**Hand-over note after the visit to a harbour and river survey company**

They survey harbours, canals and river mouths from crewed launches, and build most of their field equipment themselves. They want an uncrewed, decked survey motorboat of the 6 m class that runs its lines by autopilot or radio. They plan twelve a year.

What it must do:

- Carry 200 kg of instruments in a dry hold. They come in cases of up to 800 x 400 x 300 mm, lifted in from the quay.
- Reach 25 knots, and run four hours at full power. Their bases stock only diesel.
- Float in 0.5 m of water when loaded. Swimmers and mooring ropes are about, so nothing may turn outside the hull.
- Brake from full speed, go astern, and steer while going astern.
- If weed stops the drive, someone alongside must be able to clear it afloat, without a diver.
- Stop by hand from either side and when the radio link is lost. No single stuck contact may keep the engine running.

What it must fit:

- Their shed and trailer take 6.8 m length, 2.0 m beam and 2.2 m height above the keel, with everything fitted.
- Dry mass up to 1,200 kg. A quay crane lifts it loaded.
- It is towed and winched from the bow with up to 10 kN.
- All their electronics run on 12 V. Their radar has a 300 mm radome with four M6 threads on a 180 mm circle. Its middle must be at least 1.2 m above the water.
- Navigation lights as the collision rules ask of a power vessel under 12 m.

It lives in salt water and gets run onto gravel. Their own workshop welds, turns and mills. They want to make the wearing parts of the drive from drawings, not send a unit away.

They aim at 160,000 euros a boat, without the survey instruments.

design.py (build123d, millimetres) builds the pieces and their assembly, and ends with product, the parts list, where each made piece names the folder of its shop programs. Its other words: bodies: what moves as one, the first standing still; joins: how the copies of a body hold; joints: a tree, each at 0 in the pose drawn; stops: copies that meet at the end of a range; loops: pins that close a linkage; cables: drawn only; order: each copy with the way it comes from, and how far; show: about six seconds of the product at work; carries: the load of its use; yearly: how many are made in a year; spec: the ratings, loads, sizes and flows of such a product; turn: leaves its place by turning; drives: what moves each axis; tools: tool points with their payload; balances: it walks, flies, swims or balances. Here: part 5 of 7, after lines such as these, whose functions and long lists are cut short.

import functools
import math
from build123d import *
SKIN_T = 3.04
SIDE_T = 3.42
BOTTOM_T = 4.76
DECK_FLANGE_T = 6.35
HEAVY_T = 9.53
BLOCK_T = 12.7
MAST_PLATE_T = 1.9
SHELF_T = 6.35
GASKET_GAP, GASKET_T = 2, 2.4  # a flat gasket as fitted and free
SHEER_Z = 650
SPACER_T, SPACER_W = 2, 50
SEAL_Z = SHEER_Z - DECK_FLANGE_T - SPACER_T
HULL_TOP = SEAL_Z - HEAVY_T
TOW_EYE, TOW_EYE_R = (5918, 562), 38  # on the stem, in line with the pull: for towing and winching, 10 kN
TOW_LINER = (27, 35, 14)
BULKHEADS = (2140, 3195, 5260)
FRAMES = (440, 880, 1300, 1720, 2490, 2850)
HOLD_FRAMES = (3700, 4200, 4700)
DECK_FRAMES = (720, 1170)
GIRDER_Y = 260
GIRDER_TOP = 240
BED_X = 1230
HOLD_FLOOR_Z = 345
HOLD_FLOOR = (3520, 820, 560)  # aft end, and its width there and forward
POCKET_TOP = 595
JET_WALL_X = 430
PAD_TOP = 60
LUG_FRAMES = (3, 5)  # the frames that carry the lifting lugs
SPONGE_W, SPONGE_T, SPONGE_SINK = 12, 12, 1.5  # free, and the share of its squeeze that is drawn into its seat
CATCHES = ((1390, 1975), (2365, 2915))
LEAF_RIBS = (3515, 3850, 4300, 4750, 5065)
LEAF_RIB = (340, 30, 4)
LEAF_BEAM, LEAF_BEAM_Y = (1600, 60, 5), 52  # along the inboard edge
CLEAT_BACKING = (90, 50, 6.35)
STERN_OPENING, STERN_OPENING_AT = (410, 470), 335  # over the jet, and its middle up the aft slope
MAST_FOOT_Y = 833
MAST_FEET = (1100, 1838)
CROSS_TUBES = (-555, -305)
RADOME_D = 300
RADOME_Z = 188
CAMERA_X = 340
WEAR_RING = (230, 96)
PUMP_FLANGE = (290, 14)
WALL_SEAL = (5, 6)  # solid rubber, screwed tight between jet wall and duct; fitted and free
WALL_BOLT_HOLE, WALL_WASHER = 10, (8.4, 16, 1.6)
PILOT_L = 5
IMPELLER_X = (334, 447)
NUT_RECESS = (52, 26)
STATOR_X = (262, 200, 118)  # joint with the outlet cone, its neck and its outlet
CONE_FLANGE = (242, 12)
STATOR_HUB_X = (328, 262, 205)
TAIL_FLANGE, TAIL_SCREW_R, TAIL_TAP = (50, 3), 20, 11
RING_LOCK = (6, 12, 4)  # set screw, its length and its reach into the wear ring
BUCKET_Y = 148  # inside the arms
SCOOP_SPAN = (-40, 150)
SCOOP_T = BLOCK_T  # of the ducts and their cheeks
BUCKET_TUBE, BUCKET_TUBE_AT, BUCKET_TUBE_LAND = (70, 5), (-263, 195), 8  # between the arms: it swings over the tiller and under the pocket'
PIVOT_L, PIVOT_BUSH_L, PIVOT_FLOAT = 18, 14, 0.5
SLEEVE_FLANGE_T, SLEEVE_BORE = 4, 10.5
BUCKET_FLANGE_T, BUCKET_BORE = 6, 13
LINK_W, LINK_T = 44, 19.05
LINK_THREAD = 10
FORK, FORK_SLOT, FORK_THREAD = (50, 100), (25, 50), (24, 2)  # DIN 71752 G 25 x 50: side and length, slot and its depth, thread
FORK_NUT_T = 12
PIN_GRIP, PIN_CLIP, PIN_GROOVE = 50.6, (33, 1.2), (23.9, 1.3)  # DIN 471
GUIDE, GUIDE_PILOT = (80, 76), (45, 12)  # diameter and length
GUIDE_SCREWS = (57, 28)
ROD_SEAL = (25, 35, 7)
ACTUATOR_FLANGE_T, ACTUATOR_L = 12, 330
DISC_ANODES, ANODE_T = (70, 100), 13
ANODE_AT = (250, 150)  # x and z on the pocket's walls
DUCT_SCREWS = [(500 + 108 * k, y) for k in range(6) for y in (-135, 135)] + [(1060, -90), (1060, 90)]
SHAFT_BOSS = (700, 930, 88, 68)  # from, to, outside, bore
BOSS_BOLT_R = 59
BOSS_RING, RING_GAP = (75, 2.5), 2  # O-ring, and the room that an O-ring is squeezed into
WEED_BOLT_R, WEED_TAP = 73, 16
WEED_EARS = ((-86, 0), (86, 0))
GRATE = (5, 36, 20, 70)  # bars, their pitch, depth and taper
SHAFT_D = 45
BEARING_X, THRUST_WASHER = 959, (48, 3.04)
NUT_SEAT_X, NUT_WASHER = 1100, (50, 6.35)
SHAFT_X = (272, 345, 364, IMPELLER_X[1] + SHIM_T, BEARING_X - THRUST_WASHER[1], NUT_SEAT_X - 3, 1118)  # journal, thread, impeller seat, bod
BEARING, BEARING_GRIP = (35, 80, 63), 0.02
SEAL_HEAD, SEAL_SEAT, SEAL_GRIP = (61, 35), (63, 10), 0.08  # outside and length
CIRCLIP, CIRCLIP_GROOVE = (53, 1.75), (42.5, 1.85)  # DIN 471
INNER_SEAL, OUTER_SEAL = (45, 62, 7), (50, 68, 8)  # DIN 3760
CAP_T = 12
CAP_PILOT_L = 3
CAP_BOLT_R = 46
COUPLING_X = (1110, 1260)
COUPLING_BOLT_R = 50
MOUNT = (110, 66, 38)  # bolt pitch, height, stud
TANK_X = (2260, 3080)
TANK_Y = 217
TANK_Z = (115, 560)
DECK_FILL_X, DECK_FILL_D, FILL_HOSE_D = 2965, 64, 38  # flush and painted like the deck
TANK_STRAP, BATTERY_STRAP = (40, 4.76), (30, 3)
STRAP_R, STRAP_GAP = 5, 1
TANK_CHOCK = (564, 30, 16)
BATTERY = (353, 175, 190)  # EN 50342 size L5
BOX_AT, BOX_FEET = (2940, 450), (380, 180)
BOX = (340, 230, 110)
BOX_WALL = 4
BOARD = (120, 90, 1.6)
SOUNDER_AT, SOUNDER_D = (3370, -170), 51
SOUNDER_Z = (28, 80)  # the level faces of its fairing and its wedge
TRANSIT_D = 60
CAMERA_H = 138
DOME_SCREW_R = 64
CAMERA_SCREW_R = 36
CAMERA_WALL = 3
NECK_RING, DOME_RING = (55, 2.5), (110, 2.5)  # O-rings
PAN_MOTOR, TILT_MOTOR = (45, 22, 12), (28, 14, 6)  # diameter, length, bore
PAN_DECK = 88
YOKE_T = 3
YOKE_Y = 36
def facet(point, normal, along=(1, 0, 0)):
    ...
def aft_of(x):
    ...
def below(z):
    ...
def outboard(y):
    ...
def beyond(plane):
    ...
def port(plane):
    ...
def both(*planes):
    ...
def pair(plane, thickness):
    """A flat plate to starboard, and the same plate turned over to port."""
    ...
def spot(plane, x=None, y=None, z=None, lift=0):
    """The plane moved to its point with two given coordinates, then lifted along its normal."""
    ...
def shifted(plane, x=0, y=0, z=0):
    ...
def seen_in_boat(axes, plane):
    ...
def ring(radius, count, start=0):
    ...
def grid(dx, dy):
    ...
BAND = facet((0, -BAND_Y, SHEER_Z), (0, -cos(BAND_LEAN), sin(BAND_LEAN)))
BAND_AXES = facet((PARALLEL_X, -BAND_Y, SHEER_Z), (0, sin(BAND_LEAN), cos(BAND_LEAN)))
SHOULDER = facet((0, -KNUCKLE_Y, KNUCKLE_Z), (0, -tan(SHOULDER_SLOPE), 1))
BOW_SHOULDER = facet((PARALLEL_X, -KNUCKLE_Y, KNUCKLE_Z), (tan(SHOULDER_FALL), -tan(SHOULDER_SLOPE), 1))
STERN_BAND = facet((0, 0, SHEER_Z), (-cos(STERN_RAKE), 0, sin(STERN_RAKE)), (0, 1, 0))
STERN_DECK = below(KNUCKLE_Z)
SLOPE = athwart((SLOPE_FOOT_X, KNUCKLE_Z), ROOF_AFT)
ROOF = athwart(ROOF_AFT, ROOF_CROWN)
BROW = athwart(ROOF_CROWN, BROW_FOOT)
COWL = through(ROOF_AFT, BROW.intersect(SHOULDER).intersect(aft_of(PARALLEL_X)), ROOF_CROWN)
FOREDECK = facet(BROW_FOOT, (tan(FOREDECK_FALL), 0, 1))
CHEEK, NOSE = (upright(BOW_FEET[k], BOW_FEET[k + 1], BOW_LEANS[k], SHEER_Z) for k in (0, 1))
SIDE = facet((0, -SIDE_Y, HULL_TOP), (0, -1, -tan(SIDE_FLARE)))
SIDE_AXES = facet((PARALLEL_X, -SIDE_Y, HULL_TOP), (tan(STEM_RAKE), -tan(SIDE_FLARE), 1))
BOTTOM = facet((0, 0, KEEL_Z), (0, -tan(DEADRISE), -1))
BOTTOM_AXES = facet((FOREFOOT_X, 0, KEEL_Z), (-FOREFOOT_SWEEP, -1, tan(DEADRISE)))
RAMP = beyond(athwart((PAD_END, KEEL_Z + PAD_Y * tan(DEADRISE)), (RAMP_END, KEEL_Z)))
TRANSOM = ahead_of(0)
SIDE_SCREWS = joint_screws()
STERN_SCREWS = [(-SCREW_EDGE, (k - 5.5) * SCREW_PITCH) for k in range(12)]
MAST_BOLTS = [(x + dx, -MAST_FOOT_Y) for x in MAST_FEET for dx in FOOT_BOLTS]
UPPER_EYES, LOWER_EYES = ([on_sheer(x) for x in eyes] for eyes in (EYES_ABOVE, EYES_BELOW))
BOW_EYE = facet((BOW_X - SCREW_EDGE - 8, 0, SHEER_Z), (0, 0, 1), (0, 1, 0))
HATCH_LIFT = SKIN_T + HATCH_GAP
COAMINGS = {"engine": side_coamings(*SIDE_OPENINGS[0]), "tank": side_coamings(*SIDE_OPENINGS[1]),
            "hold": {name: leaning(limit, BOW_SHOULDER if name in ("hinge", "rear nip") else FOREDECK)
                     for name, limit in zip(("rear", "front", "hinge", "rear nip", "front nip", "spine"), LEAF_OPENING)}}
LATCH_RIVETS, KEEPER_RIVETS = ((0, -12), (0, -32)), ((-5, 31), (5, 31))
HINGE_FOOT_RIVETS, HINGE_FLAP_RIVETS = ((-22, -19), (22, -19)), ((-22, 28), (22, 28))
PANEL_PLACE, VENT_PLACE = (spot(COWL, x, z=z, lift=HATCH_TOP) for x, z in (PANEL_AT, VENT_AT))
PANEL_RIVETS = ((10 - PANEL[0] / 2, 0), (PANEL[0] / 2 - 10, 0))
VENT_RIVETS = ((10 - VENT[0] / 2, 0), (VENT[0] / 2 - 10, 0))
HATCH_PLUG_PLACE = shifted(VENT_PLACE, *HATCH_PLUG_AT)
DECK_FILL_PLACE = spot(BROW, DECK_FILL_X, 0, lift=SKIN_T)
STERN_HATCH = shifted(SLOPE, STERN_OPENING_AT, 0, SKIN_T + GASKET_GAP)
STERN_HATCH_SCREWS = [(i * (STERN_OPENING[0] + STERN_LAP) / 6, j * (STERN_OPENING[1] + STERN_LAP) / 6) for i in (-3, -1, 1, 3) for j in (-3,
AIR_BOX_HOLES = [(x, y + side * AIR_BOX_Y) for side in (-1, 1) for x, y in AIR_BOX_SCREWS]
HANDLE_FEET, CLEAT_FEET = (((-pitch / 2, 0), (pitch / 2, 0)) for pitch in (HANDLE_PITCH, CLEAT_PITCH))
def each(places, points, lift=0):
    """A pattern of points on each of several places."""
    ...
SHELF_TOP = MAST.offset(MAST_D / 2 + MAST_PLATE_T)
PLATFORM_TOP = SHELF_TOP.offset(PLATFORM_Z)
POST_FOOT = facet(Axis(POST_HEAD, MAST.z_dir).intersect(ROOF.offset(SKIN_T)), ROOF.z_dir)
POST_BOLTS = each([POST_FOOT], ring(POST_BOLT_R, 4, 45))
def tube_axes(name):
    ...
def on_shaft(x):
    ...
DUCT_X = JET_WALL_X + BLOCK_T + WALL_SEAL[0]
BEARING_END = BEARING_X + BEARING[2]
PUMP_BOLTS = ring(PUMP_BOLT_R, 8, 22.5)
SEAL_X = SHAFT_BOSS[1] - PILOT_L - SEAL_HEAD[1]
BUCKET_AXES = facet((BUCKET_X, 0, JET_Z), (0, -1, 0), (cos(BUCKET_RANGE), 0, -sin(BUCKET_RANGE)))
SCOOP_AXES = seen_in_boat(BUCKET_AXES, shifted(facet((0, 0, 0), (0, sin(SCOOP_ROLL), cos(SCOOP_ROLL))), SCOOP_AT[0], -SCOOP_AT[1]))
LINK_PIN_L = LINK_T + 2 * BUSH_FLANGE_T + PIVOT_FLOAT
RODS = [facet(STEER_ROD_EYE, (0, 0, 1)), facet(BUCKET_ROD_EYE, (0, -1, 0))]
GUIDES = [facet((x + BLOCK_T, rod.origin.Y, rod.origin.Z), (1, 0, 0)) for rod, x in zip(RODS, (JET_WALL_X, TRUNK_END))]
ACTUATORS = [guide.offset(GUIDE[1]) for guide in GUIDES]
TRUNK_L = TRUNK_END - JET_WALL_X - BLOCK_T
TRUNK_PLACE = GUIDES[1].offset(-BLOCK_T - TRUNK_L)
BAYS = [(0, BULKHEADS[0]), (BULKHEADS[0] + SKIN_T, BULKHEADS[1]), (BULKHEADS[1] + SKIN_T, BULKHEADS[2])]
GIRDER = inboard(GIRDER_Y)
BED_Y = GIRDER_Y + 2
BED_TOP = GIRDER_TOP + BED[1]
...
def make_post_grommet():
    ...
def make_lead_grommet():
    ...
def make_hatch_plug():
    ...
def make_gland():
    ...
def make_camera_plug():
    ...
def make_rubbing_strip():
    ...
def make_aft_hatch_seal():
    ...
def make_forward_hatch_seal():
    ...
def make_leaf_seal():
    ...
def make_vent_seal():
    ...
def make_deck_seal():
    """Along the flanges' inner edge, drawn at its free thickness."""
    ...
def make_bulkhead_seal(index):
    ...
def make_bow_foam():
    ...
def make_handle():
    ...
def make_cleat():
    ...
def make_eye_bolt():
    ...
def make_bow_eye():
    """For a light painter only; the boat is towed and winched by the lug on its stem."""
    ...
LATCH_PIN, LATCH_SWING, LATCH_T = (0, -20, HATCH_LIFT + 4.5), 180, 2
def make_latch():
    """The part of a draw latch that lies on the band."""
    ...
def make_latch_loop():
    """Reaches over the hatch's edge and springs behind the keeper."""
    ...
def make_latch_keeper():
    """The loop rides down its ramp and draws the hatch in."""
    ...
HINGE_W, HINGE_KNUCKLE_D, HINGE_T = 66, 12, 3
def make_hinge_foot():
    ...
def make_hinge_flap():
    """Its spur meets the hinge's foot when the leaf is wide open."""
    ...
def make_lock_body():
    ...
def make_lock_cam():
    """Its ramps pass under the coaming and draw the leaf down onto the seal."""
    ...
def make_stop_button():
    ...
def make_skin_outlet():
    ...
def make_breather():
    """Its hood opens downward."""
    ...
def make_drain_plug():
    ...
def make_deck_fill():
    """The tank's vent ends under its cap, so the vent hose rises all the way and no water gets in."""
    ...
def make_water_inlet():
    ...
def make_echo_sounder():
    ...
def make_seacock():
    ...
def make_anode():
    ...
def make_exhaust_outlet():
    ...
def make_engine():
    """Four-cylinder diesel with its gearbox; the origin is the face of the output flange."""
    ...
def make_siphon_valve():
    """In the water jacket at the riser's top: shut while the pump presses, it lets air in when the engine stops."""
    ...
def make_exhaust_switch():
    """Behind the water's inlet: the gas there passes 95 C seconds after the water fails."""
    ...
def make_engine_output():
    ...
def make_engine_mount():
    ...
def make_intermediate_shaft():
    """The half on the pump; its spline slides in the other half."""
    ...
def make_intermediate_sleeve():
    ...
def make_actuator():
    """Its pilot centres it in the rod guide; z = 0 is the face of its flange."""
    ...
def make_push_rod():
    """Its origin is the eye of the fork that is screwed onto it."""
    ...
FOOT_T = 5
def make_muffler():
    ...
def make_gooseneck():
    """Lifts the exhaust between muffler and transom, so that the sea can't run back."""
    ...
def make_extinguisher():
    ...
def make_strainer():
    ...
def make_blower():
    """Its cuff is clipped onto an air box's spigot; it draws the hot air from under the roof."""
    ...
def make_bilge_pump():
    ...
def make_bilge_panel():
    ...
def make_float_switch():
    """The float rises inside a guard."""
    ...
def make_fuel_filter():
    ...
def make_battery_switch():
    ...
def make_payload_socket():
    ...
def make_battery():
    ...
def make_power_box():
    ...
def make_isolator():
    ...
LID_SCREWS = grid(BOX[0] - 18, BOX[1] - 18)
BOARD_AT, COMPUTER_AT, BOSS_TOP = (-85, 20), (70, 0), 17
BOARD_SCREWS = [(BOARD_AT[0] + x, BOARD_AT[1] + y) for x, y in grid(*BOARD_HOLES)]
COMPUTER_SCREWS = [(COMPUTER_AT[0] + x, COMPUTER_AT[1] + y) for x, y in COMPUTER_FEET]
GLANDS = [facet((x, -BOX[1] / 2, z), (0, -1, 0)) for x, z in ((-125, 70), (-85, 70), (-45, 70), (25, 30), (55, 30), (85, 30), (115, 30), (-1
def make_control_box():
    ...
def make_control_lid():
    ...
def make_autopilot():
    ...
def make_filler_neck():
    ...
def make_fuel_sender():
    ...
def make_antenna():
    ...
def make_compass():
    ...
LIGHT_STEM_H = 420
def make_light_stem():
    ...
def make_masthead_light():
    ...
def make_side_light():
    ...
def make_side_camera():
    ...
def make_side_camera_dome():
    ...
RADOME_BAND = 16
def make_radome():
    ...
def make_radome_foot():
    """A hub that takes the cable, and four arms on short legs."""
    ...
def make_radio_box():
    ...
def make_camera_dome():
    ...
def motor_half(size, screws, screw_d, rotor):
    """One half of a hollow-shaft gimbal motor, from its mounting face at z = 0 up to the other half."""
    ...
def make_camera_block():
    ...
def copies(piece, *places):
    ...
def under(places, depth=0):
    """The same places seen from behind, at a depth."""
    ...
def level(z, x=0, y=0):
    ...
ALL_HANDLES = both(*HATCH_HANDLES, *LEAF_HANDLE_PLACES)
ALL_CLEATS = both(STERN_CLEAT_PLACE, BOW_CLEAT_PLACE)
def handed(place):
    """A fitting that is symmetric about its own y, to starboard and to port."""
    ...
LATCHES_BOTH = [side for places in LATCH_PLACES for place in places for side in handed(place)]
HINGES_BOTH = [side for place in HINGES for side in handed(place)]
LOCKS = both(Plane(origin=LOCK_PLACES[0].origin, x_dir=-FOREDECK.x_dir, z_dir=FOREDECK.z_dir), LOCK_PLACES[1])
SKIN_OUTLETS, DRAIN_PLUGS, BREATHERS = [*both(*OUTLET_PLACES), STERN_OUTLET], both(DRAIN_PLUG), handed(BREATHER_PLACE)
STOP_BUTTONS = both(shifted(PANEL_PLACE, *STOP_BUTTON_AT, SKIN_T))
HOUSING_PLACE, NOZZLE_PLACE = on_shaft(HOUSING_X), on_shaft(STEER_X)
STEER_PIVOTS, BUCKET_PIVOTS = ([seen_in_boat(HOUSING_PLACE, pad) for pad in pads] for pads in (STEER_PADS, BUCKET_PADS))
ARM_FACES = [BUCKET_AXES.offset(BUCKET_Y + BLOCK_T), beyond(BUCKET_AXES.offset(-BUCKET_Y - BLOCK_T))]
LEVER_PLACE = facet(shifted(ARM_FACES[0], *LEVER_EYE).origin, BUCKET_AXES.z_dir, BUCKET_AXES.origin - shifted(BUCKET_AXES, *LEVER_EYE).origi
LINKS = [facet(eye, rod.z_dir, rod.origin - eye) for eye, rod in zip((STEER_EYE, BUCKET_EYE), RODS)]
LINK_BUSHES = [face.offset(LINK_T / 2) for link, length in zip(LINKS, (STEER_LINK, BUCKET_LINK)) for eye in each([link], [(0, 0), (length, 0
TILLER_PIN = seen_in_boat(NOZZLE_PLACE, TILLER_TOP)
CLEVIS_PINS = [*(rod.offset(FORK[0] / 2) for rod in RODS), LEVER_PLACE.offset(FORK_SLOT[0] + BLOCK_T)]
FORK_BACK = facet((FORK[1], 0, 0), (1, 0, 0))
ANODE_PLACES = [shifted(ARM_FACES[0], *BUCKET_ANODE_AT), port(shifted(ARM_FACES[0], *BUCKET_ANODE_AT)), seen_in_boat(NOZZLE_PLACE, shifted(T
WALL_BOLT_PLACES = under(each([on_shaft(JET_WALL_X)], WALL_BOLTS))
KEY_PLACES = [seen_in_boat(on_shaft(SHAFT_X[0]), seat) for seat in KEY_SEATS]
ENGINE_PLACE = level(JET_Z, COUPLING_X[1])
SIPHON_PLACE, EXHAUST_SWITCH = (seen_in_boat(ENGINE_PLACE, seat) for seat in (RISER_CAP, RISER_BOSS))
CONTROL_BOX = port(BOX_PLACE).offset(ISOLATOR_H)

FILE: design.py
WALL_UNITS = [*PUMP_PLACES[:2], FILTER_PLACE, *SWITCH_PLACES, BILGE_PANEL_PLACE, *FLOAT_PLACES, PUMP_PLACES[2], SOCKET_PLACE, PUMP_PLACES[3],
              facet(GOOSENECK_PLACE.origin, GOOSENECK_PLACE.z_dir, (0, 0, 1))]
SOUNDERS = handed(SOUNDER_PLACE)
TONGUES_BOTH = [side for places in TONGUE_PLACES for place in places for side in handed(place)]
LUG_X = [FRAMES[k] + SKIN_T for k in LUG_FRAMES]
GRATE_BARS = [facet((0, (k - GRATE[0] // 2) * GRATE[1] + BOTTOM_T / 2, PAD_TOP - BLOCK_T), (0, -1, 0)) for k in range(GRATE[0])]
TANK_SEAT = spot(TANK_BOTTOM.offset(SKIN_T), 0, -TANK_Y / 2)
PAN_FACE = CAMERA_PLACE.offset(PAN_FACE_Z)
CAMERA_CENTRE = CAMERA_PLACE.offset(CAMERA_CENTRE_Z)
TILT_BASE, TILT_FACE = (seen_in_boat(CAMERA_CENTRE, facet((0, y, 0), (0, way, 0))) for y, way in ((YOKE_Y, -1), (CRADLE_Y, 1)))
DOME_PLACE = CAMERA_PLACE.offset(-CAMERA_H)
CAP_PLACES = [[level(z, x + SKIN_T / 2) for z in (HULL_TOP, SHEER_Z - BOTTOM_T)] for x in BULKHEADS]
CLEAT_NUTS = under(each(ALL_CLEATS, CLEAT_FEET), SKIN_T + CLEAT_BACKING[2])
OUTLET_NUTS = under(SKIN_OUTLETS[:4], SIDE_T) + under([STERN_OUTLET, *DRAIN_PLUGS], BOTTOM_T) + under(BREATHERS, SKIN_T)
HANDLE_SCREW_PLACES = under(each(ALL_HANDLES, HANDLE_FEET), SKIN_T)
LATCH_RIVET_PLACES = each(LATCHES_BOTH, LATCH_RIVETS, LATCH_T) + each(LATCHES_BOTH, KEEPER_RIVETS, HATCH_LIFT + LATCH_T)
PANEL_RIVET_PLACES, VENT_RIVET_PLACES = each(both(PANEL_PLACE), PANEL_RIVETS, SKIN_T), each(both(VENT_PLACE), VENT_RIVETS, MAST_PLATE_T)
FOOT_RIVET_PLACES = each(HINGES_BOTH, HINGE_FOOT_RIVETS, HINGE_T)
FLAP_RIVET_PLACES = each(HINGES_BOTH, HINGE_FLAP_RIVETS, HATCH_LIFT + HINGE_T)
BEZEL_NUTS = LOCKS + under(STOP_BUTTONS, SKIN_T)
WALL_SCREW_PLACES = each(WALL_UNITS, WALL_SCREWS, 3)
RING_SCREWS = [seen_in_boat(HOUSING_PLACE, place.offset(RING_LOCK[1] - RING_LOCK[2])) for place in ring_locks(WEAR_RING[0])]
ANODES = both(spot(outboard(GIRDER_Y), ANODE_AT[0], z=ANODE_AT[1]))
BLOWER_PLACE = beyond(shifted(AIR_BOXES[0], AIR_PIPE_X, 0, -CAMERA_WALL - 2))
CAMERA_PLUG_PLACE = shifted(SHELF_TOP, CAMERA_X)
UNIT_SCREW_PLACES = under(AIMED_UNITS, MAST_PLATE_T) + under(SIDE_LIGHTS, SKIN_T)
TILT_SCREW_PLACES = under(each([TILT_BASE, TILT_FACE], TILT_SCREWS), YOKE_T) + each([seen_in_boat(CAMERA_CENTRE, BLOCK_BACK)], BLOCK_SCREWS)

if __name__ == "__main__":
    assembly = Compound(children=[
        *copies(make_bottom_aft(), *pair(BOTTOM, BOTTOM_T)),  # Bottom aft
        *copies(make_bottom_mid(), *pair(BOTTOM, BOTTOM_T)),  # Bottom mid
        BOTTOM_AXES.location * make_forefoot(),  # Forefoot-1
        port(BOTTOM_AXES).location * make_port_forefoot(),  # Port forefoot-1
        *copies(make_side_aft(), *pair(SIDE, SIDE_T)),  # Side aft
        *copies(make_side_mid(), *pair(SIDE, SIDE_T)),  # Side mid
        SIDE_AXES.location * make_side_fore(),  # Side fore-1
        port(SIDE_AXES).location * make_port_side_fore(),  # Port side fore-1
        SIDE_AXES.location * make_stem_plate(),  # Stem plate-1
        port(SIDE_AXES).location * make_port_stem_plate(),  # Port stem plate-1
        TOW_PLACE.location * make_tow_lug(),  # Tow lug-1
        facet((TOW_EYE[0], -TOW_LINER[2] / 2, TOW_EYE[1]), (0, 1, 0)).location * make_tow_liner(),  # Tow liner-1
        TRANSOM.location * make_transom(),  # Transom-1
        on_shaft(JET_WALL_X).location * make_jet_wall(),  # Jet wall-1
        TRUNK_PLACE.location * make_link_trunk(),  # Link trunk-1
        TRUNK_PLACE.offset(TRUNK_L).location * make_trunk_end(),  # Trunk end-1
        Location((0, 0, POCKET_TOP)) * make_pocket_roof(),  # Pocket roof-1
        Location((0, 0, PAD_TOP - BLOCK_T)) * make_intake_pad(),  # Intake pad-1
        *copies(make_grate_bar(), *GRATE_BARS),  # Grate bar
        RAMP.location * make_keel_ramp(),  # Keel ramp-1
        *copies(make_engine_girder(), *pair(GIRDER, BOTTOM_T)),  # Engine girder
        *copies(make_tank_girder(), *pair(GIRDER, BOTTOM_T)),  # Tank girder
        *copies(make_engine_bed(), *both(level(GIRDER_TOP, BED_X, -BED_Y))),  # Engine bed
        *copies(make_tank_bed(), *both(level(GIRDER_TOP, BAYS[1][0], -BED_Y))),  # Tank bed
        *copies(make_half_frame(), *(side for x in FRAMES for side in pair(aft_of(x), SKIN_T))),  # Half frame
        *copies(make_lifting_lug(), *(side for x in LUG_X for side in pair(aft_of(x), DECK_FLANGE_T))),  # Lifting lug
        *copies(make_long_stringer(), *both(*STRINGERS)),  # Long stringer
        *copies(make_short_stringer(), *each(both(*STRINGERS), [(BAYS[1][0], 0)])),  # Short stringer
        KEEL_BAR.location * make_tank_keel_bar(),  # Tank keel bar-1
        KEEL_BAR.location * make_hold_keel_bar(),  # Hold keel bar-1
        *copies(make_inner_hold_girder(), *pair(HOLD_GIRDERS[0], BOTTOM_T)),  # Inner hold girder
        *copies(make_outer_hold_girder(), *pair(HOLD_GIRDERS[1], BOTTOM_T)),  # Outer hold girder
        *copies(make_bow_girder(), *pair(BOW_GIRDER, BOTTOM_T)),  # Bow girder
        aft_of(HOLD_FRAMES[0]).location * make_aft_hold_frame(),  # Aft hold frame-1
        aft_of(HOLD_FRAMES[1]).location * make_mid_hold_frame(),  # Mid hold frame-1
        aft_of(HOLD_FRAMES[2]).location * make_fore_hold_frame(),  # Fore hold frame-1

        aft_of(BULKHEADS[0]).location * make_engine_bulkhead(),  # Engine bulkhead-1
        aft_of(BULKHEADS[1]).location * make_hold_bulkhead(),  # Hold bulkhead-1
        aft_of(BULKHEADS[2]).location * make_bow_bulkhead(),  # Bow bulkhead-1
        *copies(make_engine_shelf(), *pair(SHELF, SHELF_T)),  # Engine shelf
        *copies(make_tank_shelf(), *pair(SHELF, SHELF_T)),  # Tank shelf
        Location((HOLD_FLOOR[0], 0, HOLD_FLOOR_Z)) * make_hold_floor(),  # Hold floor-1
        *copies(make_tank_cradle(), *(aft_of(x - HEAVY_T / 2) for x in CRADLES)),  # Tank cradle
        *copies(make_hull_flange(), *pair(below(HULL_TOP), HEAVY_T)),  # Hull flange
        *copies(make_hull_bow_flange(), *pair(below(HULL_TOP), HEAVY_T)),  # Hull bow flange
        Location((0, 0, HULL_TOP)) * make_hull_stern_flange(),  # Hull stern flange-1
        *copies(make_deck_spacer(), *pair(below(SEAL_Z), SPACER_T)),  # Deck spacer
        *copies(make_deck_bow_spacer(), *pair(below(SEAL_Z), SPACER_T)),  # Deck bow spacer
        Location((0, 0, SEAL_Z)) * make_deck_stern_spacer(),  # Deck stern spacer-1
        Location((0, 0, SEAL_Z)) * make_deck_seal(),  # Deck seal-1
        *copies(make_bulkhead_cap(), *CAP_PLACES[0], *CAP_PLACES[1]),  # Bulkhead cap
        *copies(make_bow_bulkhead_cap(), *CAP_PLACES[2]),  # Bow bulkhead cap
        *copies(make_bulkhead_seal(0), *(lower.offset(BOTTOM_T) for lower, _ in CAP_PLACES[:2])),  # Bulkhead seal
        CAP_PLACES[2][0].offset(BOTTOM_T).location * make_bulkhead_seal(2),  # Bow bulkhead seal-1
        *copies(make_anode(), *ANODES),  # Anode
        Location() * make_bow_foam(),  # Bow foam-1
        *copies(make_deck_flange(), *pair(below(SEAL_Z + SPACER_T), DECK_FLANGE_T)),  # Deck flange
        *copies(make_deck_bow_flange(), *pair(below(SEAL_Z + SPACER_T), DECK_FLANGE_T)),  # Deck bow flange
        Location((0, 0, SEAL_Z + SPACER_T)) * make_deck_stern_flange(),  # Deck stern flange-1
        *copies(make_band_aft(), *pair(BAND, SKIN_T)),  # Band aft
        *copies(make_band_mid(), *pair(BAND, SKIN_T)),  # Band mid
        BAND_AXES.location * make_band_fore(),  # Band fore-1
        port(BAND_AXES).location * make_port_band_fore(),  # Port band fore-1
        *copies(make_cheek(), *pair(CHEEK, SKIN_T)),  # Cheek
        *copies(make_nose_plate(), *pair(NOSE, SKIN_T)),  # Nose plate
        STERN_BAND.location * make_stern_band(),  # Stern band-1
        STERN_DECK.location * make_stern_deck(),  # Stern deck-1
        SLOPE.location * make_aft_slope(),  # Aft slope-1
        shifted(SLOPE, STERN_OPENING_AT, 0, -DECK_FLANGE_T).location * make_stern_hatch_rim(),  # Stern hatch rim-1
        STERN_HATCH.offset(-GASKET_GAP).location * make_stern_hatch_gasket(),  # Stern hatch gasket-1
        STERN_HATCH.location * make_stern_hatch(),  # Stern hatch-1
        *copies(make_weed_knob(), *each([STERN_HATCH], STERN_HATCH_SCREWS, SKIN_T)),  # Stern hatch knob
        *copies(make_air_box(), *AIR_BOXES),  # Air box
        *copies(make_tapping_screw(4.2, 13), *each([STERN_HATCH], AIR_BOX_HOLES, SKIN_T)),  # Air box screw
        ROOF.location * make_roof(),  # Roof-1
        POST_FOOT.offset(-SKIN_T - DECK_FLANGE_T).location * make_roof_doubler(),  # Roof doubler-1
        BROW.location * make_brow(),  # Brow-1
        FOREDECK.location * make_foredeck(),  # Foredeck-1
        *copies(make_shoulder_aft(), *pair(SHOULDER, SKIN_T)),  # Shoulder aft
        *copies(make_shoulder_post(), *pair(SHOULDER, SKIN_T)),  # Shoulder post
        *copies(make_shoulder_mid(), *pair(SHOULDER, SKIN_T)),  # Shoulder mid
        *copies(make_shoulder_fore(), *pair(BOW_SHOULDER, SKIN_T)),  # Shoulder fore
        *copies(make_cowl_side(), *pair(COWL, SKIN_T)),  # Cowl side
        aft_of(DECK_FRAMES[0]).location * make_slope_frame(),  # Slope frame-1
        aft_of(DECK_FRAMES[1]).location * make_mast_frame(),  # Mast frame-1
        aft_of(BULKHEADS[0]).location * make_engine_deck_bulkhead(),  # Engine deck bulkhead-1
        aft_of(BULKHEADS[1]).location * make_hold_deck_bulkhead(),  # Hold deck bulkhead-1
        aft_of(BULKHEADS[2]).location * make_bow_deck_bulkhead(),  # Bow deck bulkhead-1
        KEEL_BAR.location * make_spine_bar(),  # Spine bar-1
        SPINE_FOOT.location * make_spine_flange(),  # Spine flange-1
        *copies(make_engine_rear_coaming(), *pair(COAMINGS["engine"]["rear"], SKIN_T)),  # Engine rear coaming
        *copies(make_engine_front_coaming(), *pair(COAMINGS["engine"]["front"], SKIN_T)),  # Engine front coaming
        *copies(make_engine_sill_coaming(), *pair(COAMINGS["engine"]["sill"], SKIN_T)),  # Engine sill coaming
        *copies(make_engine_head_coaming(), *pair(COAMINGS["engine"]["head"], SKIN_T)),  # Engine head coaming
        *copies(make_tank_rear_coaming(), *pair(COAMINGS["tank"]["rear"], SKIN_T)),  # Tank rear coaming
        *copies(make_tank_front_coaming(), *pair(COAMINGS["tank"]["front"], SKIN_T)),  # Tank front coaming
        *copies(make_tank_sill_coaming(), *pair(COAMINGS["tank"]["sill"], SKIN_T)),  # Tank sill coaming
        *copies(make_tank_head_coaming(), *pair(COAMINGS["tank"]["head"], SKIN_T)),  # Tank head coaming
        *copies(make_tank_brow_coaming(), *pair(COAMINGS["tank"]["brow"], SKIN_T)),  # Tank brow coaming
        *copies(make_tank_shoulder_coaming(), *pair(COAMINGS["tank"]["shoulder"], SKIN_T)),  # Tank shoulder coaming
        *copies(make_tank_nip_coaming(), *pair(COAMINGS["tank"]["nip"], SKIN_T)),  # Tank nip coaming
        *copies(make_hold_rear_coaming(), *pair(COAMINGS["hold"]["rear"], SKIN_T)),  # Hold rear coaming
        *copies(make_hold_front_coaming(), *pair(COAMINGS["hold"]["front"], SKIN_T)),  # Hold front coaming
        *copies(make_hold_hinge_coaming(), *pair(COAMINGS["hold"]["hinge"], SKIN_T)),  # Hold hinge coaming
        *copies(make_hold_rear_nip_coaming(), *pair(COAMINGS["hold"]["rear nip"], SKIN_T)),  # Hold rear nip coaming
        *copies(make_hold_front_nip_coaming(), *pair(COAMINGS["hold"]["front nip"], SKIN_T)),  # Hold front nip coaming
        *copies(make_hold_spine_coaming(), *pair(COAMINGS["hold"]["spine"], SKIN_T)),  # Hold spine coaming
        *copies(make_aft_deck_knee(), *pair(aft_of(HOLD_FRAMES[0]), SKIN_T)),  # Aft deck knee
        *copies(make_mid_deck_knee(), *pair(aft_of(HOLD_FRAMES[1]), SKIN_T)),  # Mid deck knee
        *copies(make_fore_deck_knee(), *pair(aft_of(HOLD_FRAMES[2]), SKIN_T)),  # Fore deck knee
        *copies(make_button_screw(6, 16), *both(*each([below(SHEER_Z)], SIDE_SCREWS)), *each([below(SHEER_Z)], STERN_SCREWS)),  # Deck screw
        Location((0, 0, HULL_TOP - 6)) * make_rubbing_strip(),  # Rubbing strip-1
        *copies(make_eye_bolt(), *both(*(eye.offset(SHEER_Z) for eye in UPPER_EYES), *under(LOWER_EYES, -HULL_TOP))),  # Eye bolt
        BOW_EYE.location * make_bow_eye(),  # Bow eye-1
        *copies(make_lock_nut(8), *under(each([BOW_EYE], CLEAT_FEET), SHEER_Z - HULL_TOP)),  # Bow eye nut
        *copies(make_cleat_backing(), *under(ALL_CLEATS, SKIN_T)),  # Cleat backing
        *copies(make_cleat(), *ALL_CLEATS),  # Cleat
        *copies(make_lock_nut(8), *CLEAT_NUTS),  # Cleat nut
        *copies(make_skin_outlet(), *SKIN_OUTLETS),  # Skin outlet
        *copies(make_drain_plug(), *DRAIN_PLUGS),  # Drain plug
        *copies(make_breather(), *BREATHERS),  # Breather
        *copies(make_nut(26, 34, 7), *OUTLET_NUTS),  # Outlet nut
        DECK_FILL_PLACE.location * make_deck_fill(),  # Deck fill-1
        beyond(DECK_FILL_PLACE.offset(-SKIN_T)).location * make_nut(DECK_FILL_D, 80, 10),  # Deck fill nut-1
        Location() * make_aft_hatch_seal(),  # Aft hatch seal-1
        Location() * to_port(make_aft_hatch_seal()),  # Port aft hatch seal-1
        Location() * make_forward_hatch_seal(),  # Forward hatch seal-1
        Location() * to_port(make_forward_hatch_seal()),  # Port forward hatch seal-1
        Location() * make_leaf_seal(),  # Leaf seal-1
        Location() * to_port(make_leaf_seal()),  # Port leaf seal-1
        HATCH_AXES.location * make_aft_hatch(),  # Aft hatch-1
        port(HATCH_AXES).location * make_port_aft_hatch(),  # Port aft hatch-1
        HATCH_AXES.location * make_forward_hatch(),  # Forward hatch-1
        port(HATCH_AXES).location * make_port_forward_hatch(),  # Port forward hatch-1
        *copies(make_hatch_tongue(), *TONGUES_BOTH),  # Hatch tongue
        *copies(make_hatch_catch(), *(side for xs in CATCHES for x in xs for side in pair(aft_of(x), DECK_FLANGE_T))),  # Hatch catch
        *copies(make_handle(), *ALL_HANDLES),  # Handle
        *copies(make_button_screw(6, 12), *HANDLE_SCREW_PLACES),  # Handle screw
        *copies(make_latch(), *LATCHES_BOTH),  # Latch
        *copies(make_latch_loop(), *LATCHES_BOTH),  # Latch loop
        *copies(make_latch_keeper(), *(place.offset(HATCH_LIFT) for place in LATCHES_BOTH)),  # Latch keeper
        *copies(make_rivet(LATCH_T + SKIN_T), *LATCH_RIVET_PLACES),  # Latch rivet
        *copies(make_stop_panel(), *both(PANEL_PLACE)),  # Stop panel
        *copies(make_stop_button(), *STOP_BUTTONS),  # Stop button
        *copies(make_vent_plate(), *both(VENT_PLACE)),  # Vent plate
        *copies(make_rivet(2 * SKIN_T), *PANEL_RIVET_PLACES),  # Panel rivet
        *copies(make_rivet(MAST_PLATE_T + SKIN_T), *VENT_RIVET_PLACES),  # Vent rivet
        *copies(make_hatch_plug(), *both(HATCH_PLUG_PLACE)),  # Hatch plug
        *copies(make_leaf_top(), *pair(LEAF_TOP, SKIN_T)),  # Leaf top
        *copies(make_leaf_skirt(), *pair(LEAF_SKIRT, SKIN_T)),  # Leaf skirt
        *copies(make_leaf_rib(), *both(*(spot(LEAF_TOP, x, -LEAF_BEAM_Y - (LEAF_BEAM[2] + LEAF_RIB[0]) / 2) for x in LEAF_RIBS))),  # Leaf rib
        *copies(make_leaf_beam(), *both(facet(spot(LEAF_TOP, (LEAF_RIBS[0] + LEAF_RIBS[-1]) / 2, -LEAF_BEAM_Y).origin, LEAF_TOP.z_dir, (0, 1, 0)))),  # Leaf beam
        *copies(make_hinge_foot(), *HINGES_BOTH),  # Hinge foot
        *copies(make_hinge_flap(), *HINGES_BOTH),  # Hinge flap
        *copies(make_rivet(HINGE_T + SKIN_T), *FOOT_RIVET_PLACES),  # Foot rivet
        *copies(make_rivet(HINGE_T + SKIN_T), *FLAP_RIVET_PLACES),  # Flap rivet
        *copies(make_lock_body(), *LOCKS),  # Lock body
        *copies(make_lock_cam(), *LOCKS),  # Lock cam
        *copies(make_nut(LOCK_D, 26, 5), *BEZEL_NUTS),  # Bezel nut
        *copies(make_air_separator(), *SEPARATOR_PLACES),  # Air separator
        *copies(make_tapping_screw(4.2, 13), *under(each(SEPARATOR_PLACES, SEPARATOR_SCREWS), SKIN_T)),  # Separator screw
        FUNNEL_PLACE.location * make_air_funnel(),  # Air funnel-1
        port(FUNNEL_PLACE).location * make_port_air_funnel(),  # Port air funnel-1
        *copies(make_vent_seal(), *both(VENT_SEAT.offset(-SPONGE_SINK))),  # Vent seal
        Location((0, 0, PAD_TOP)) * make_duct_gasket(),  # Duct gasket-1
        on_shaft(DUCT_X - WALL_SEAL[0]).location * make_pump_gasket(),  # Pump gasket-1
        Location() * make_intake_duct(),  # Intake duct-1
        *copies(make_cap_screw(8, 30), *each([below(SPOT_FACE[1])], DUCT_SCREWS)),  # Duct screw
        *copies(make_ring(*WALL_WASHER), *WALL_BOLT_PLACES),  # Jet wall washer
        *copies(make_cap_screw(8, 35), *(place.offset(WALL_WASHER[2]) for place in WALL_BOLT_PLACES)),  # Jet wall screw
        WEED_PLACE.location * make_weed_gasket(),  # Weed gasket-1
        WEED_FOOT.location * make_weed_pipe_foot(),  # Weed pipe foot-1
        WEED_FOOT.offset(HEAVY_T).location * make_weed_pipe(),  # Weed pipe-1
        WEED_RIM.offset(-HEAVY_T).location * make_weed_pipe_rim(),  # Weed pipe rim-1
        WEED_RIM.location * make_weed_cover_gasket(),  # Weed cover gasket-1
        WEED_COVER.location * make_weed_cover(),  # Weed cover-1
        WEED_STEM_PLACE.location * make_weed_stem(),  # Weed stem-1
        WEED_PLUG_PLACE.location * make_weed_plug(),  # Weed plug-1
        *copies(make_weed_knob(), *each([WEED_COVER], WEED_EARS, HEAVY_T)),  # Weed knob
        *copies(make_cap_screw(6, 25), *each([WEED_FOOT], ring(WEED_BOLT_R, 4, 45), HEAVY_T)),  # Weed screw
        on_shaft(SHAFT_X[0]).location * make_pump_shaft(),  # Pump shaft-1
        *copies(make_key(), *KEY_PLACES),  # Key
        on_shaft(SHAFT_BOSS[1]).location * make_bearing_housing(),  # Bearing housing-1
        seen_in_boat(on_shaft(SHAFT_BOSS[1]), GREASE_HOLE).location * make_grease_nipple(),  # Grease nipple-1
        on_shaft(SHAFT_BOSS[1] - PILOT_L - RING_GAP + BOSS_RING[1] / 2).location * make_o_ring(*BOSS_RING),  # Boss ring-1
        on_shaft(SEAL_X + SEAL_HEAD[1]).location * make_ring(SHAFT_D + 1, SEAL_SEAT[0] + SEAL_GRIP, SEAL_SEAT[1]),  # Seal seat-1
        on_shaft(SEAL_X).location * make_ring(SHAFT_D - SEAL_GRIP, *SEAL_HEAD),  # Seal head-1
        on_shaft(SEAL_X - CIRCLIP[1]).location * make_circlip(CIRCLIP_GROOVE, CIRCLIP),  # Circlip-1
        on_shaft(INNER_SEAL_X).location * make_ring(*INNER_SEAL),  # Inner lip seal-1
        on_shaft(SHAFT_X[4]).location * make_thrust_washer(),  # Thrust washer-1
        on_shaft(BEARING_X).location * make_ring(BEARING[0], 57.5, BEARING[2]),  # Bearing inner ring-1
        on_shaft(BEARING_X).location * make_ring(57.6, *BEARING[1:]),  # Bearing outer ring-1
        on_shaft(BEARING_END + CAP_PILOT_L).location * make_bearing_cap(),  # Bearing cap-1
        on_shaft(BEARING_END + CAP_PILOT_L + CAP_T - OUTER_SEAL[2]).location * make_ring(*OUTER_SEAL),  # Outer lip seal-1
        *copies(make_cap_screw(6, 25), *each([on_shaft(BEARING_END + CAP_PILOT_L + CAP_T)], ring(CAP_BOLT_R, 4))),  # Cap screw
        *copies(make_cap_screw(8, 30), *each([on_shaft(SHAFT_BOSS[1] + PUMP_FLANGE[1])], ring(BOSS_BOLT_R, 4, 45))),  # Housing screw
        on_shaft(BEARING_END).location * make_coupling_flange(),  # Coupling flange-1
        on_shaft(NUT_SEAT_X).location * make_nut_washer(),  # Nut washer-1
        on_shaft(NUT_SEAT_X + NUT_WASHER[1]).location * make_shaft_nut(),  # Shaft nut-1
        beyond(on_shaft(IMPELLER_X[0] + NUT_RECESS[1])).location * make_impeller_nut(),  # Impeller nut-1
        HOUSING_PLACE.location * make_impeller_housing(),  # Impeller housing-1
        on_shaft(JET_WALL_X - WEAR_RING[1]).location * make_wear_ring(),  # Wear ring-1
        *copies(make_set_screw(*RING_LOCK[:2]), *RING_SCREWS),  # Ring screw
        on_shaft(IMPELLER_X[1]).location * make_impeller_shim(),  # Impeller shim-1
        on_shaft(IMPELLER_X[0]).location * make_impeller(),  # Impeller-1
        HOUSING_PLACE.location * make_stator(),  # Stator-1
        on_shaft(STATOR_HUB_X[0]).location * make_tail_bush(),  # Tail bush-1
        *copies(make_button_screw(4, 10), *each([on_shaft(STATOR_HUB_X[0])], TAIL_SCREWS, TAIL_FLANGE[1])),  # Tail screw
        *copies(make_ring(10.5, 20, 2), *under(each([HOUSING_PLACE], PUMP_BOLTS), PUMP_FLANGE[1])),  # Stator washer
        *copies(make_cap_screw(10, 150), *under(each([HOUSING_PLACE], PUMP_BOLTS), PUMP_FLANGE[1] + 2)),  # Stator screw
        HOUSING_PLACE.location * make_outlet_cone(),  # Outlet cone-1
        *copies(make_cap_screw(10, 30), *under(each([on_shaft(STATOR_X[0])], CONE_BOLTS), CONE_FLANGE[1])),  # Cone screw
        NOZZLE_PLACE.location * make_steering_nozzle(),  # Steering nozzle-1
        *copies(make_bucket_arm(), BUCKET_AXES.offset(BUCKET_Y), BUCKET_AXES.offset(-BUCKET_Y - BLOCK_T)),  # Bucket arm
        *copies(make_bucket_boss(), *ARM_FACES),  # Bucket boss
        LEVER_PLACE.location * make_lever_spacer(),  # Lever spacer-1
        LEVER_PLACE.offset(FORK_SLOT[0]).location * make_lever_cheek(),  # Lever cheek-1
        BUCKET_AXES.offset(-BOTTOM_T / 2).location * make_bucket_splitter(),  # Bucket splitter-1
        SCOOP_AXES.location * make_bucket_scoop(),  # Bucket scoop-1
        port(SCOOP_AXES).location * make_port_bucket_scoop(),  # Port bucket scoop-1
        *copies(make_bucket_cheek(), *pair(SCOOP_AXES.offset(SCOOP_SPAN[1]), SCOOP_T)),  # Bucket cheek
        shifted(BUCKET_AXES, *BUCKET_TUBE_AT, -BUCKET_Y).location * make_bucket_tube(),  # Bucket tube-1
        *copies(make_pivot_bush(), *(pivot.offset(PIVOT_L) for pivot in STEER_PIVOTS)),  # Pivot bush
        *copies(make_pivot_sleeve(), *STEER_PIVOTS),  # Pivot sleeve
        *copies(make_cap_screw(10, 40), *(pivot.offset(SLEEVE_L + SLEEVE_FLANGE_T) for pivot in STEER_PIVOTS)),  # Pivot screw
        *copies(make_bucket_bush(), *(face.offset(HEAVY_T) for face in ARM_FACES)),  # Bucket bush
        *copies(make_bucket_pivot(), *BUCKET_PIVOTS),  # Bucket pivot
        *copies(make_cap_screw(12, 60), *(pivot.offset(BUCKET_PIVOT_L + BUCKET_FLANGE_T) for pivot in BUCKET_PIVOTS)),  # Bucket screw

        *copies(make_disc_anode(DISC_ANODES[0]), *ANODE_PLACES[:3]),  # Disc anode
        ANODE_PLACES[3].location * make_disc_anode(DISC_ANODES[1]),  # Pump anode-1
        *copies(make_button_screw(8, 25), *(place.offset(ANODE_T) for place in ANODE_PLACES)),  # Anode screw
        *copies(make_rod_guide(), *GUIDES),  # Rod guide
        *copies(make_guide_bush(), *(guide.offset(GUIDE_BUSH_Z) for guide in GUIDES)),  # Guide bush
        *copies(make_ring(*ROD_SEAL), *(guide.offset(-GUIDE_PILOT[1]) for guide in GUIDES)),  # Rod seal
        *copies(make_actuator(), *ACTUATORS),  # Actuator
        *copies(make_cap_screw(8, 100), *each(ACTUATORS, grid(*GUIDE_SCREWS), ACTUATOR_FLANGE_T)),  # Actuator screw
        *copies(make_push_rod(), *RODS),  # Push rod
        *copies(make_rod_fork(), *RODS),  # Rod fork
        *copies(make_nut(FORK_THREAD[0], 36, FORK_NUT_T), *(seen_in_boat(rod, FORK_BACK) for rod in RODS)),  # Fork nut
        LINKS[0].offset(-LINK_T / 2).location * make_steering_link(),  # Steering link-1
        LINKS[1].offset(-LINK_T / 2).location * make_bucket_link(),  # Bucket link-1
        *copies(make_link_bush(), *LINK_BUSHES),  # Link bush
        TILLER_PIN.location * make_link_pin(),  # Link pin-1
        TILLER_PIN.offset(LINK_PIN_L + SLEEVE_FLANGE_T).location * make_cap_screw(LINK_THREAD, 50),  # Link screw-1
        *copies(make_clevis_pin(), *CLEVIS_PINS),  # Clevis pin
        *copies(make_circlip(PIN_GROOVE, PIN_CLIP), *under(CLEVIS_PINS, PIN_GRIP)),  # Pin clip
        on_shaft(COUPLING_X[0]).location * make_intermediate_shaft(),  # Intermediate shaft-1
        beyond(on_shaft(COUPLING_X[1])).location * make_intermediate_sleeve(),  # Intermediate sleeve-1
        *copies(make_cap_screw(10, 25), *each([on_shaft(COUPLING_X[0] + 12), beyond(on_shaft(COUPLING_X[1] - 12))], ring(COUPLING_BOLT_R, 4, 45))),  # Coupling screw
        *copies(make_engine_mount(), *MOUNT_PLACES),  # Engine mount
        *copies(make_cap_screw(10, 20), *each(MOUNT_PLACES, MOUNT_BOLTS, 8)),  # Mount screw
        ENGINE_PLACE.location * make_engine(),  # Engine-1
        SIPHON_PLACE.location * make_siphon_valve(),  # Siphon valve-1
        EXHAUST_SWITCH.location * make_exhaust_switch(),  # Exhaust switch-1
        on_shaft(COUPLING_X[1]).location * make_engine_output(),  # Engine output-1
        *copies(make_lock_nut(16), *(place.offset(MOUNT[1] + 14) for place in MOUNT_PLACES)),  # Mount nut
        TANK_PLACE.location * make_tank_shell(),  # Tank shell-1
        *copies(make_tank_end(), aft_of(TANK_X[0] + 5), aft_of(TANK_X[1] - 5 - SKIN_T)),  # Tank end
        aft_of(TANK_PLACE.origin.X).location * make_tank_baffle(),  # Tank baffle-1
        TANK_PLACE.offset(TANK_Z[1]).location * make_tank_lid(),  # Tank lid-1
        FILLER_PLACE.location * make_filler_neck(),  # Filler neck-1
        SENDER_PLACE.location * make_sender_gasket(),  # Sender gasket-1
        SENDER_PLACE.offset(GASKET_GAP).location * make_fuel_sender(),  # Fuel sender-1
        *copies(make_cap_screw(5, 12), *each([SENDER_PLACE], SENDER_BOLTS, GASKET_GAP + 4)),  # Sender screw
        *copies(make_tank_chock(), *(level(BED_TOP, x + side * (TANK_CHOCK[1] / 2 + STRAP_GAP)) for x, side in zip(TANK_X, (-1, 1)))),  # Tank chock
        *copies(make_strap_pad(), *both(*each([TANK_SEAT, level(TANK_LID_Z, 0, -TANK_Y / 2)], [(x, 0) for x in CRADLES])), *both(BATTERY_PLACE.offset(BATTERY[2]))),  # Strap pad
        *copies(make_tank_strap(), *(level(BED_TOP, x) for x in CRADLES)),  # Tank strap
        *copies(make_cap_screw(8, 16), *both(*(level(BED_TOP + TANK_STRAP[1], x, -BED_Y) for x in CRADLES))),  # Tank screw
        *copies(make_battery(), *both(BATTERY_PLACE)),  # Battery
        *copies(make_battery_tray(), *both(BATTERY_PLACE)),  # Battery tray
        *copies(make_battery_strap(), *both(BATTERY_PLACE.offset(HEAVY_T))),  # Battery strap
        *copies(make_cap_screw(6, 12), *each(both(BATTERY_PLACE), BATTERY_FEET, HEAVY_T + BATTERY_STRAP[1])),  # Battery screw
        port(LONG_UNIT).location * make_muffler(),  # Muffler-1
        GOOSENECK_PLACE.location * make_gooseneck(),  # Gooseneck-1
        LONG_UNIT.location * make_extinguisher(),  # Extinguisher-1
        port(SHORT_UNIT).location * make_strainer(),  # Strainer-1
        BLOWER_PLACE.location * make_blower(),  # Blower-1
        BOX_PLACE.location * make_power_box(),  # Power box-1
        *copies(make_isolator(), *each([port(BOX_PLACE)], grid(*BOX_FEET))),  # Isolator
        CONTROL_BOX.location * make_control_box(),  # Control box-1
        *copies(make_cap_screw(6, 12), *each(both(LONG_UNIT), LONG_FEET, FOOT_T), *each([port(SHORT_UNIT)], SHORT_FEET, FOOT_T), *each([BOX_PLACE, CONTROL_BOX], grid(*BOX_FEET), FOOT_T)),  # Unit screw
        shifted(CONTROL_BOX, *BOARD_AT, BOSS_TOP).location * make_stop_board(),  # Stop board-1
        *copies(make_cap_screw(3, 8), *each([CONTROL_BOX], BOARD_SCREWS, BOSS_TOP + BOARD[2])),  # Board screw
        shifted(CONTROL_BOX, *COMPUTER_AT, BOSS_TOP).location * make_autopilot(),  # Autopilot-1
        CONTROL_BOX.offset(BOX[2]).location * make_control_lid(),  # Control lid-1
        *copies(make_cap_screw(4, 12), *each([CONTROL_BOX], COMPUTER_SCREWS, BOSS_TOP + BOX_WALL), *each([CONTROL_BOX], LID_SCREWS, BOX[2] + BOX_WALL)),  # Box screw
        *copies(make_gland(), *(seen_in_boat(CONTROL_BOX, gland) for gland in GLANDS)),  # Gland
        *copies(make_bilge_pump(), *PUMP_PLACES),  # Bilge pump
        BILGE_PANEL_PLACE.location * make_bilge_panel(),  # Bilge panel-1
        *copies(make_float_switch(), *FLOAT_PLACES),  # Float switch
        FILTER_PLACE.location * make_fuel_filter(),  # Fuel filter-1
        *copies(make_battery_switch(), *SWITCH_PLACES),  # Battery switch
        SOCKET_PLACE.location * make_payload_socket(),  # Payload socket-1
        *copies(make_wall_pad(), *(place.offset(-HEAVY_T) for place in WALL_UNITS)),  # Wall pad
        *copies(make_cap_screw(6, 12), *WALL_SCREW_PLACES),  # Wall screw
        *copies(make_grommet(TRANSIT_D, TRANSIT_D - 12, TRANSIT_D + 6, SKIN_T, 4), *TRANSIT_PLACES[0], *TRANSIT_PLACES[1], GAS_TRANSIT_PLACE),  # Transit
        *copies(make_water_inlet(), *both(SEACOCK_PLACE)),  # Water inlet
        *copies(make_seacock(), *under(both(SEACOCK_PLACE), BOTTOM_T)),  # Seacock
        *copies(make_sounder_fairing(), *SOUNDERS),  # Sounder fairing
        *copies(make_sounder_wedge(), *SOUNDERS),  # Sounder wedge
        *copies(make_echo_sounder(), *SOUNDERS),  # Echo sounder
        *copies(make_nut(SOUNDER_D, 65, 12), *under(SOUNDERS, SOUNDER_Z[1] - SOUNDER_Z[0])),  # Sounder nut
        EXHAUST_PLACE.location * make_exhaust_outlet(),  # Exhaust outlet-1
        *copies(make_cap_screw(6, 20), *each([EXHAUST_PLACE], EXHAUST_SCREWS, 4)),  # Exhaust screw
        *copies(make_lock_nut(6), *under(each([EXHAUST_PLACE], EXHAUST_SCREWS), BOTTOM_T)),  # Exhaust nut
        *copies(make_foot_plate(), *both(*(level(SHEER_Z, x, -MAST_FOOT_Y) for x in MAST_FEET))),  # Foot plate
        *copies(make_rear_foot(), *both(tube_axes("rear foot"))),  # Rear foot
        *copies(make_front_foot(), *both(tube_axes("front foot"))),  # Front foot
        tube_axes("rear leg").location * make_rear_leg(),  # Rear leg-1
        port(tube_axes("rear leg")).location * make_port_rear_leg(),  # Port rear leg-1
        tube_axes("front leg").location * make_front_leg(),  # Front leg-1
        port(tube_axes("front leg")).location * make_port_front_leg(),  # Port front leg-1
        tube_axes("brace").location * make_brace(),  # Brace-1
        port(tube_axes("brace")).location * make_port_brace(),  # Port brace-1
        tube_axes("rail").location * make_rail(),  # Rail-1
        port(tube_axes("rail")).location * make_port_rail(),  # Port rail-1
        tube_axes("front strut").location * make_front_strut(),  # Front strut-1
        port(tube_axes("front strut")).location * make_port_front_strut(),  # Port front strut-1
        tube_axes("rear strut").location * make_rear_strut(),  # Rear strut-1
        port(tube_axes("rear strut")).location * make_port_rear_strut(),  # Port rear strut-1
        tube_axes("top rail").location * make_top_rail(),  # Top rail-1
        port(tube_axes("top rail")).location * make_port_top_rail(),  # Port top rail-1
        tube_axes("nose tube").location * make_nose_tube(),  # Nose tube-1
        tube_axes("shelf tie").location * make_shelf_tie(),  # Shelf tie-1
        *copies(make_tail_tube(), *both(tube_axes("tail tube"))),  # Tail tube
        *copies(make_top_tie(), *each([tube_axes("top tie")], [(CROSS_TUBES[0] - x, 0) for x in CROSS_TUBES])),  # Top tie
        POST_AXES.location * make_mast_post(),  # Mast post-1
        POST_FOOT.location * make_post_foot(),  # Post foot-1
        SHELF_TOP.offset(-MAST_PLATE_T).location * make_camera_shelf(),  # Camera shelf-1
        PLATFORM_TOP.offset(-MAST_PLATE_T).location * make_platform(),  # Platform-1
        *copies(make_cap_screw(10, 35), *both(*each([below(SHEER_Z + BOTTOM_T)], MAST_BOLTS))),  # Mast bolt
        *copies(make_lock_nut(10), *under(both(*each([below(HULL_TOP)], MAST_BOLTS)))),  # Mast nut
        *copies(make_cap_screw(6, 16), *(bolt.offset(BOTTOM_T) for bolt in POST_BOLTS)),  # Post screw
        *copies(make_weld_stud(), *ANTENNA_PLACES, PUCK_PLACE),  # Weld stud
        *copies(make_button_screw(8, 12), *UNIT_SCREW_PLACES),  # Sensor screw
        *copies(make_lead_grommet(), *each([PLATFORM_TOP], LEAD_HOLES), *each([SHELF_TOP], SHELF_LEADS)),  # Grommet
        CAMERA_PLUG_PLACE.location * make_camera_plug(),  # Camera plug-1
        beyond(CAMERA_PLACE).location * make_nut(CAMERA_PLUG_D, 17, 4),  # Camera plug nut-1
        seen_in_boat(POST_AXES, POST_MOUTH).location * make_post_grommet(),  # Post grommet-1
        *copies(make_antenna(), *ANTENNA_PLACES),  # Antenna
        COMPASS_PLACE.location * make_compass(),  # Compass-1
        PUCK_PLACE.location * make_light_stem(),  # Light stem-1
        PUCK_PLACE.offset(LIGHT_STEM_H).location * make_masthead_light(),  # Masthead light-1
        *copies(make_side_light(), *SIDE_LIGHTS),  # Side light
        *copies(make_side_camera(), *SIDE_CAMERAS),  # Side camera
        *copies(make_side_camera_dome(), *(place.offset(92) for place in SIDE_CAMERAS)),  # Side camera dome
        RADOME_PLACE.location * make_radome_foot(),  # Radome foot-1
        RADOME_PLACE.location * make_radome(),  # Radome-1
        RADOME_PLACE.offset(RADOME_Z - RADOME_BAND / 2).location * make_ring(RADOME_D - 4, RADOME_D + 2, RADOME_BAND),  # Radome seal-1
        RADIO_BOX_PLACE.location * make_radio_box(),  # Radio box-1
        *copies(make_button_screw(6, 12), *under(each([RADOME_PLACE], RADOME_BOLTS), MAST_PLATE_T), *each([RADIO_BOX_PLACE], RADIO_BOX_EARS, MAST_PLATE_T)),  # Platform screw
        CAMERA_PLACE.location * make_camera_housing(),  # Camera housing-1
        *copies(make_tapping_screw(4.2, 13), *each([CAMERA_PLACE], ring(CAMERA_SCREW_R, 4, 45), MAST_PLATE_T)),  # Camera screw
        beyond(CAMERA_PLACE.offset(-PAN_DECK)).location * motor_half(PAN_MOTOR, PAN_SCREWS, 3, False),  # Pan stator-1
        PAN_FACE.location * motor_half(PAN_MOTOR, PAN_SCREWS, 3, True),  # Pan rotor-1
        *copies(make_cap_screw(3, 8), *each([CAMERA_PLACE], PAN_SCREWS, CAMERA_WALL - PAN_DECK), *under(each([PAN_FACE], PAN_SCREWS), YOKE_T)),  # Pan screw
        PAN_FACE.location * make_camera_yoke(),  # Camera yoke-1
        TILT_BASE.location * motor_half(TILT_MOTOR, TILT_SCREWS, 2.5, False),  # Tilt stator-1
        TILT_FACE.location * motor_half(TILT_MOTOR, TILT_SCREWS, 2.5, True),  # Tilt rotor-1
        CAMERA_CENTRE.location * make_camera_cradle(),  # Camera cradle-1
        CAMERA_CENTRE.location * make_camera_block(),  # Camera block-1
        *copies(make_cap_screw(2.5, 8), *TILT_SCREW_PLACES),  # Tilt screw
        CAMERA_PLACE.offset(NECK_RING[1] / 2 - RING_GAP).location * make_o_ring(*NECK_RING),  # Neck ring-1
        DOME_PLACE.offset(RING_GAP - DOME_RING[1] / 2).location * make_o_ring(*DOME_RING),  # Dome ring-1
        DOME_PLACE.location * make_camera_dome(),  # Camera dome-1
        *copies(make_tapping_screw(2.9, 9.5), *under(each([DOME_PLACE], ring(DOME_SCREW_R, 4, 45)), 3)),  # Dome screw
    ])


# The parts list: each name with its number of copies
PLATE, BAR, ALLOY, CASTING, STAINLESS = "aluminium 5052-H32", "aluminium 6063-T6", "aluminium 6061-T6", "aluminium A356", "stainless steel 316"
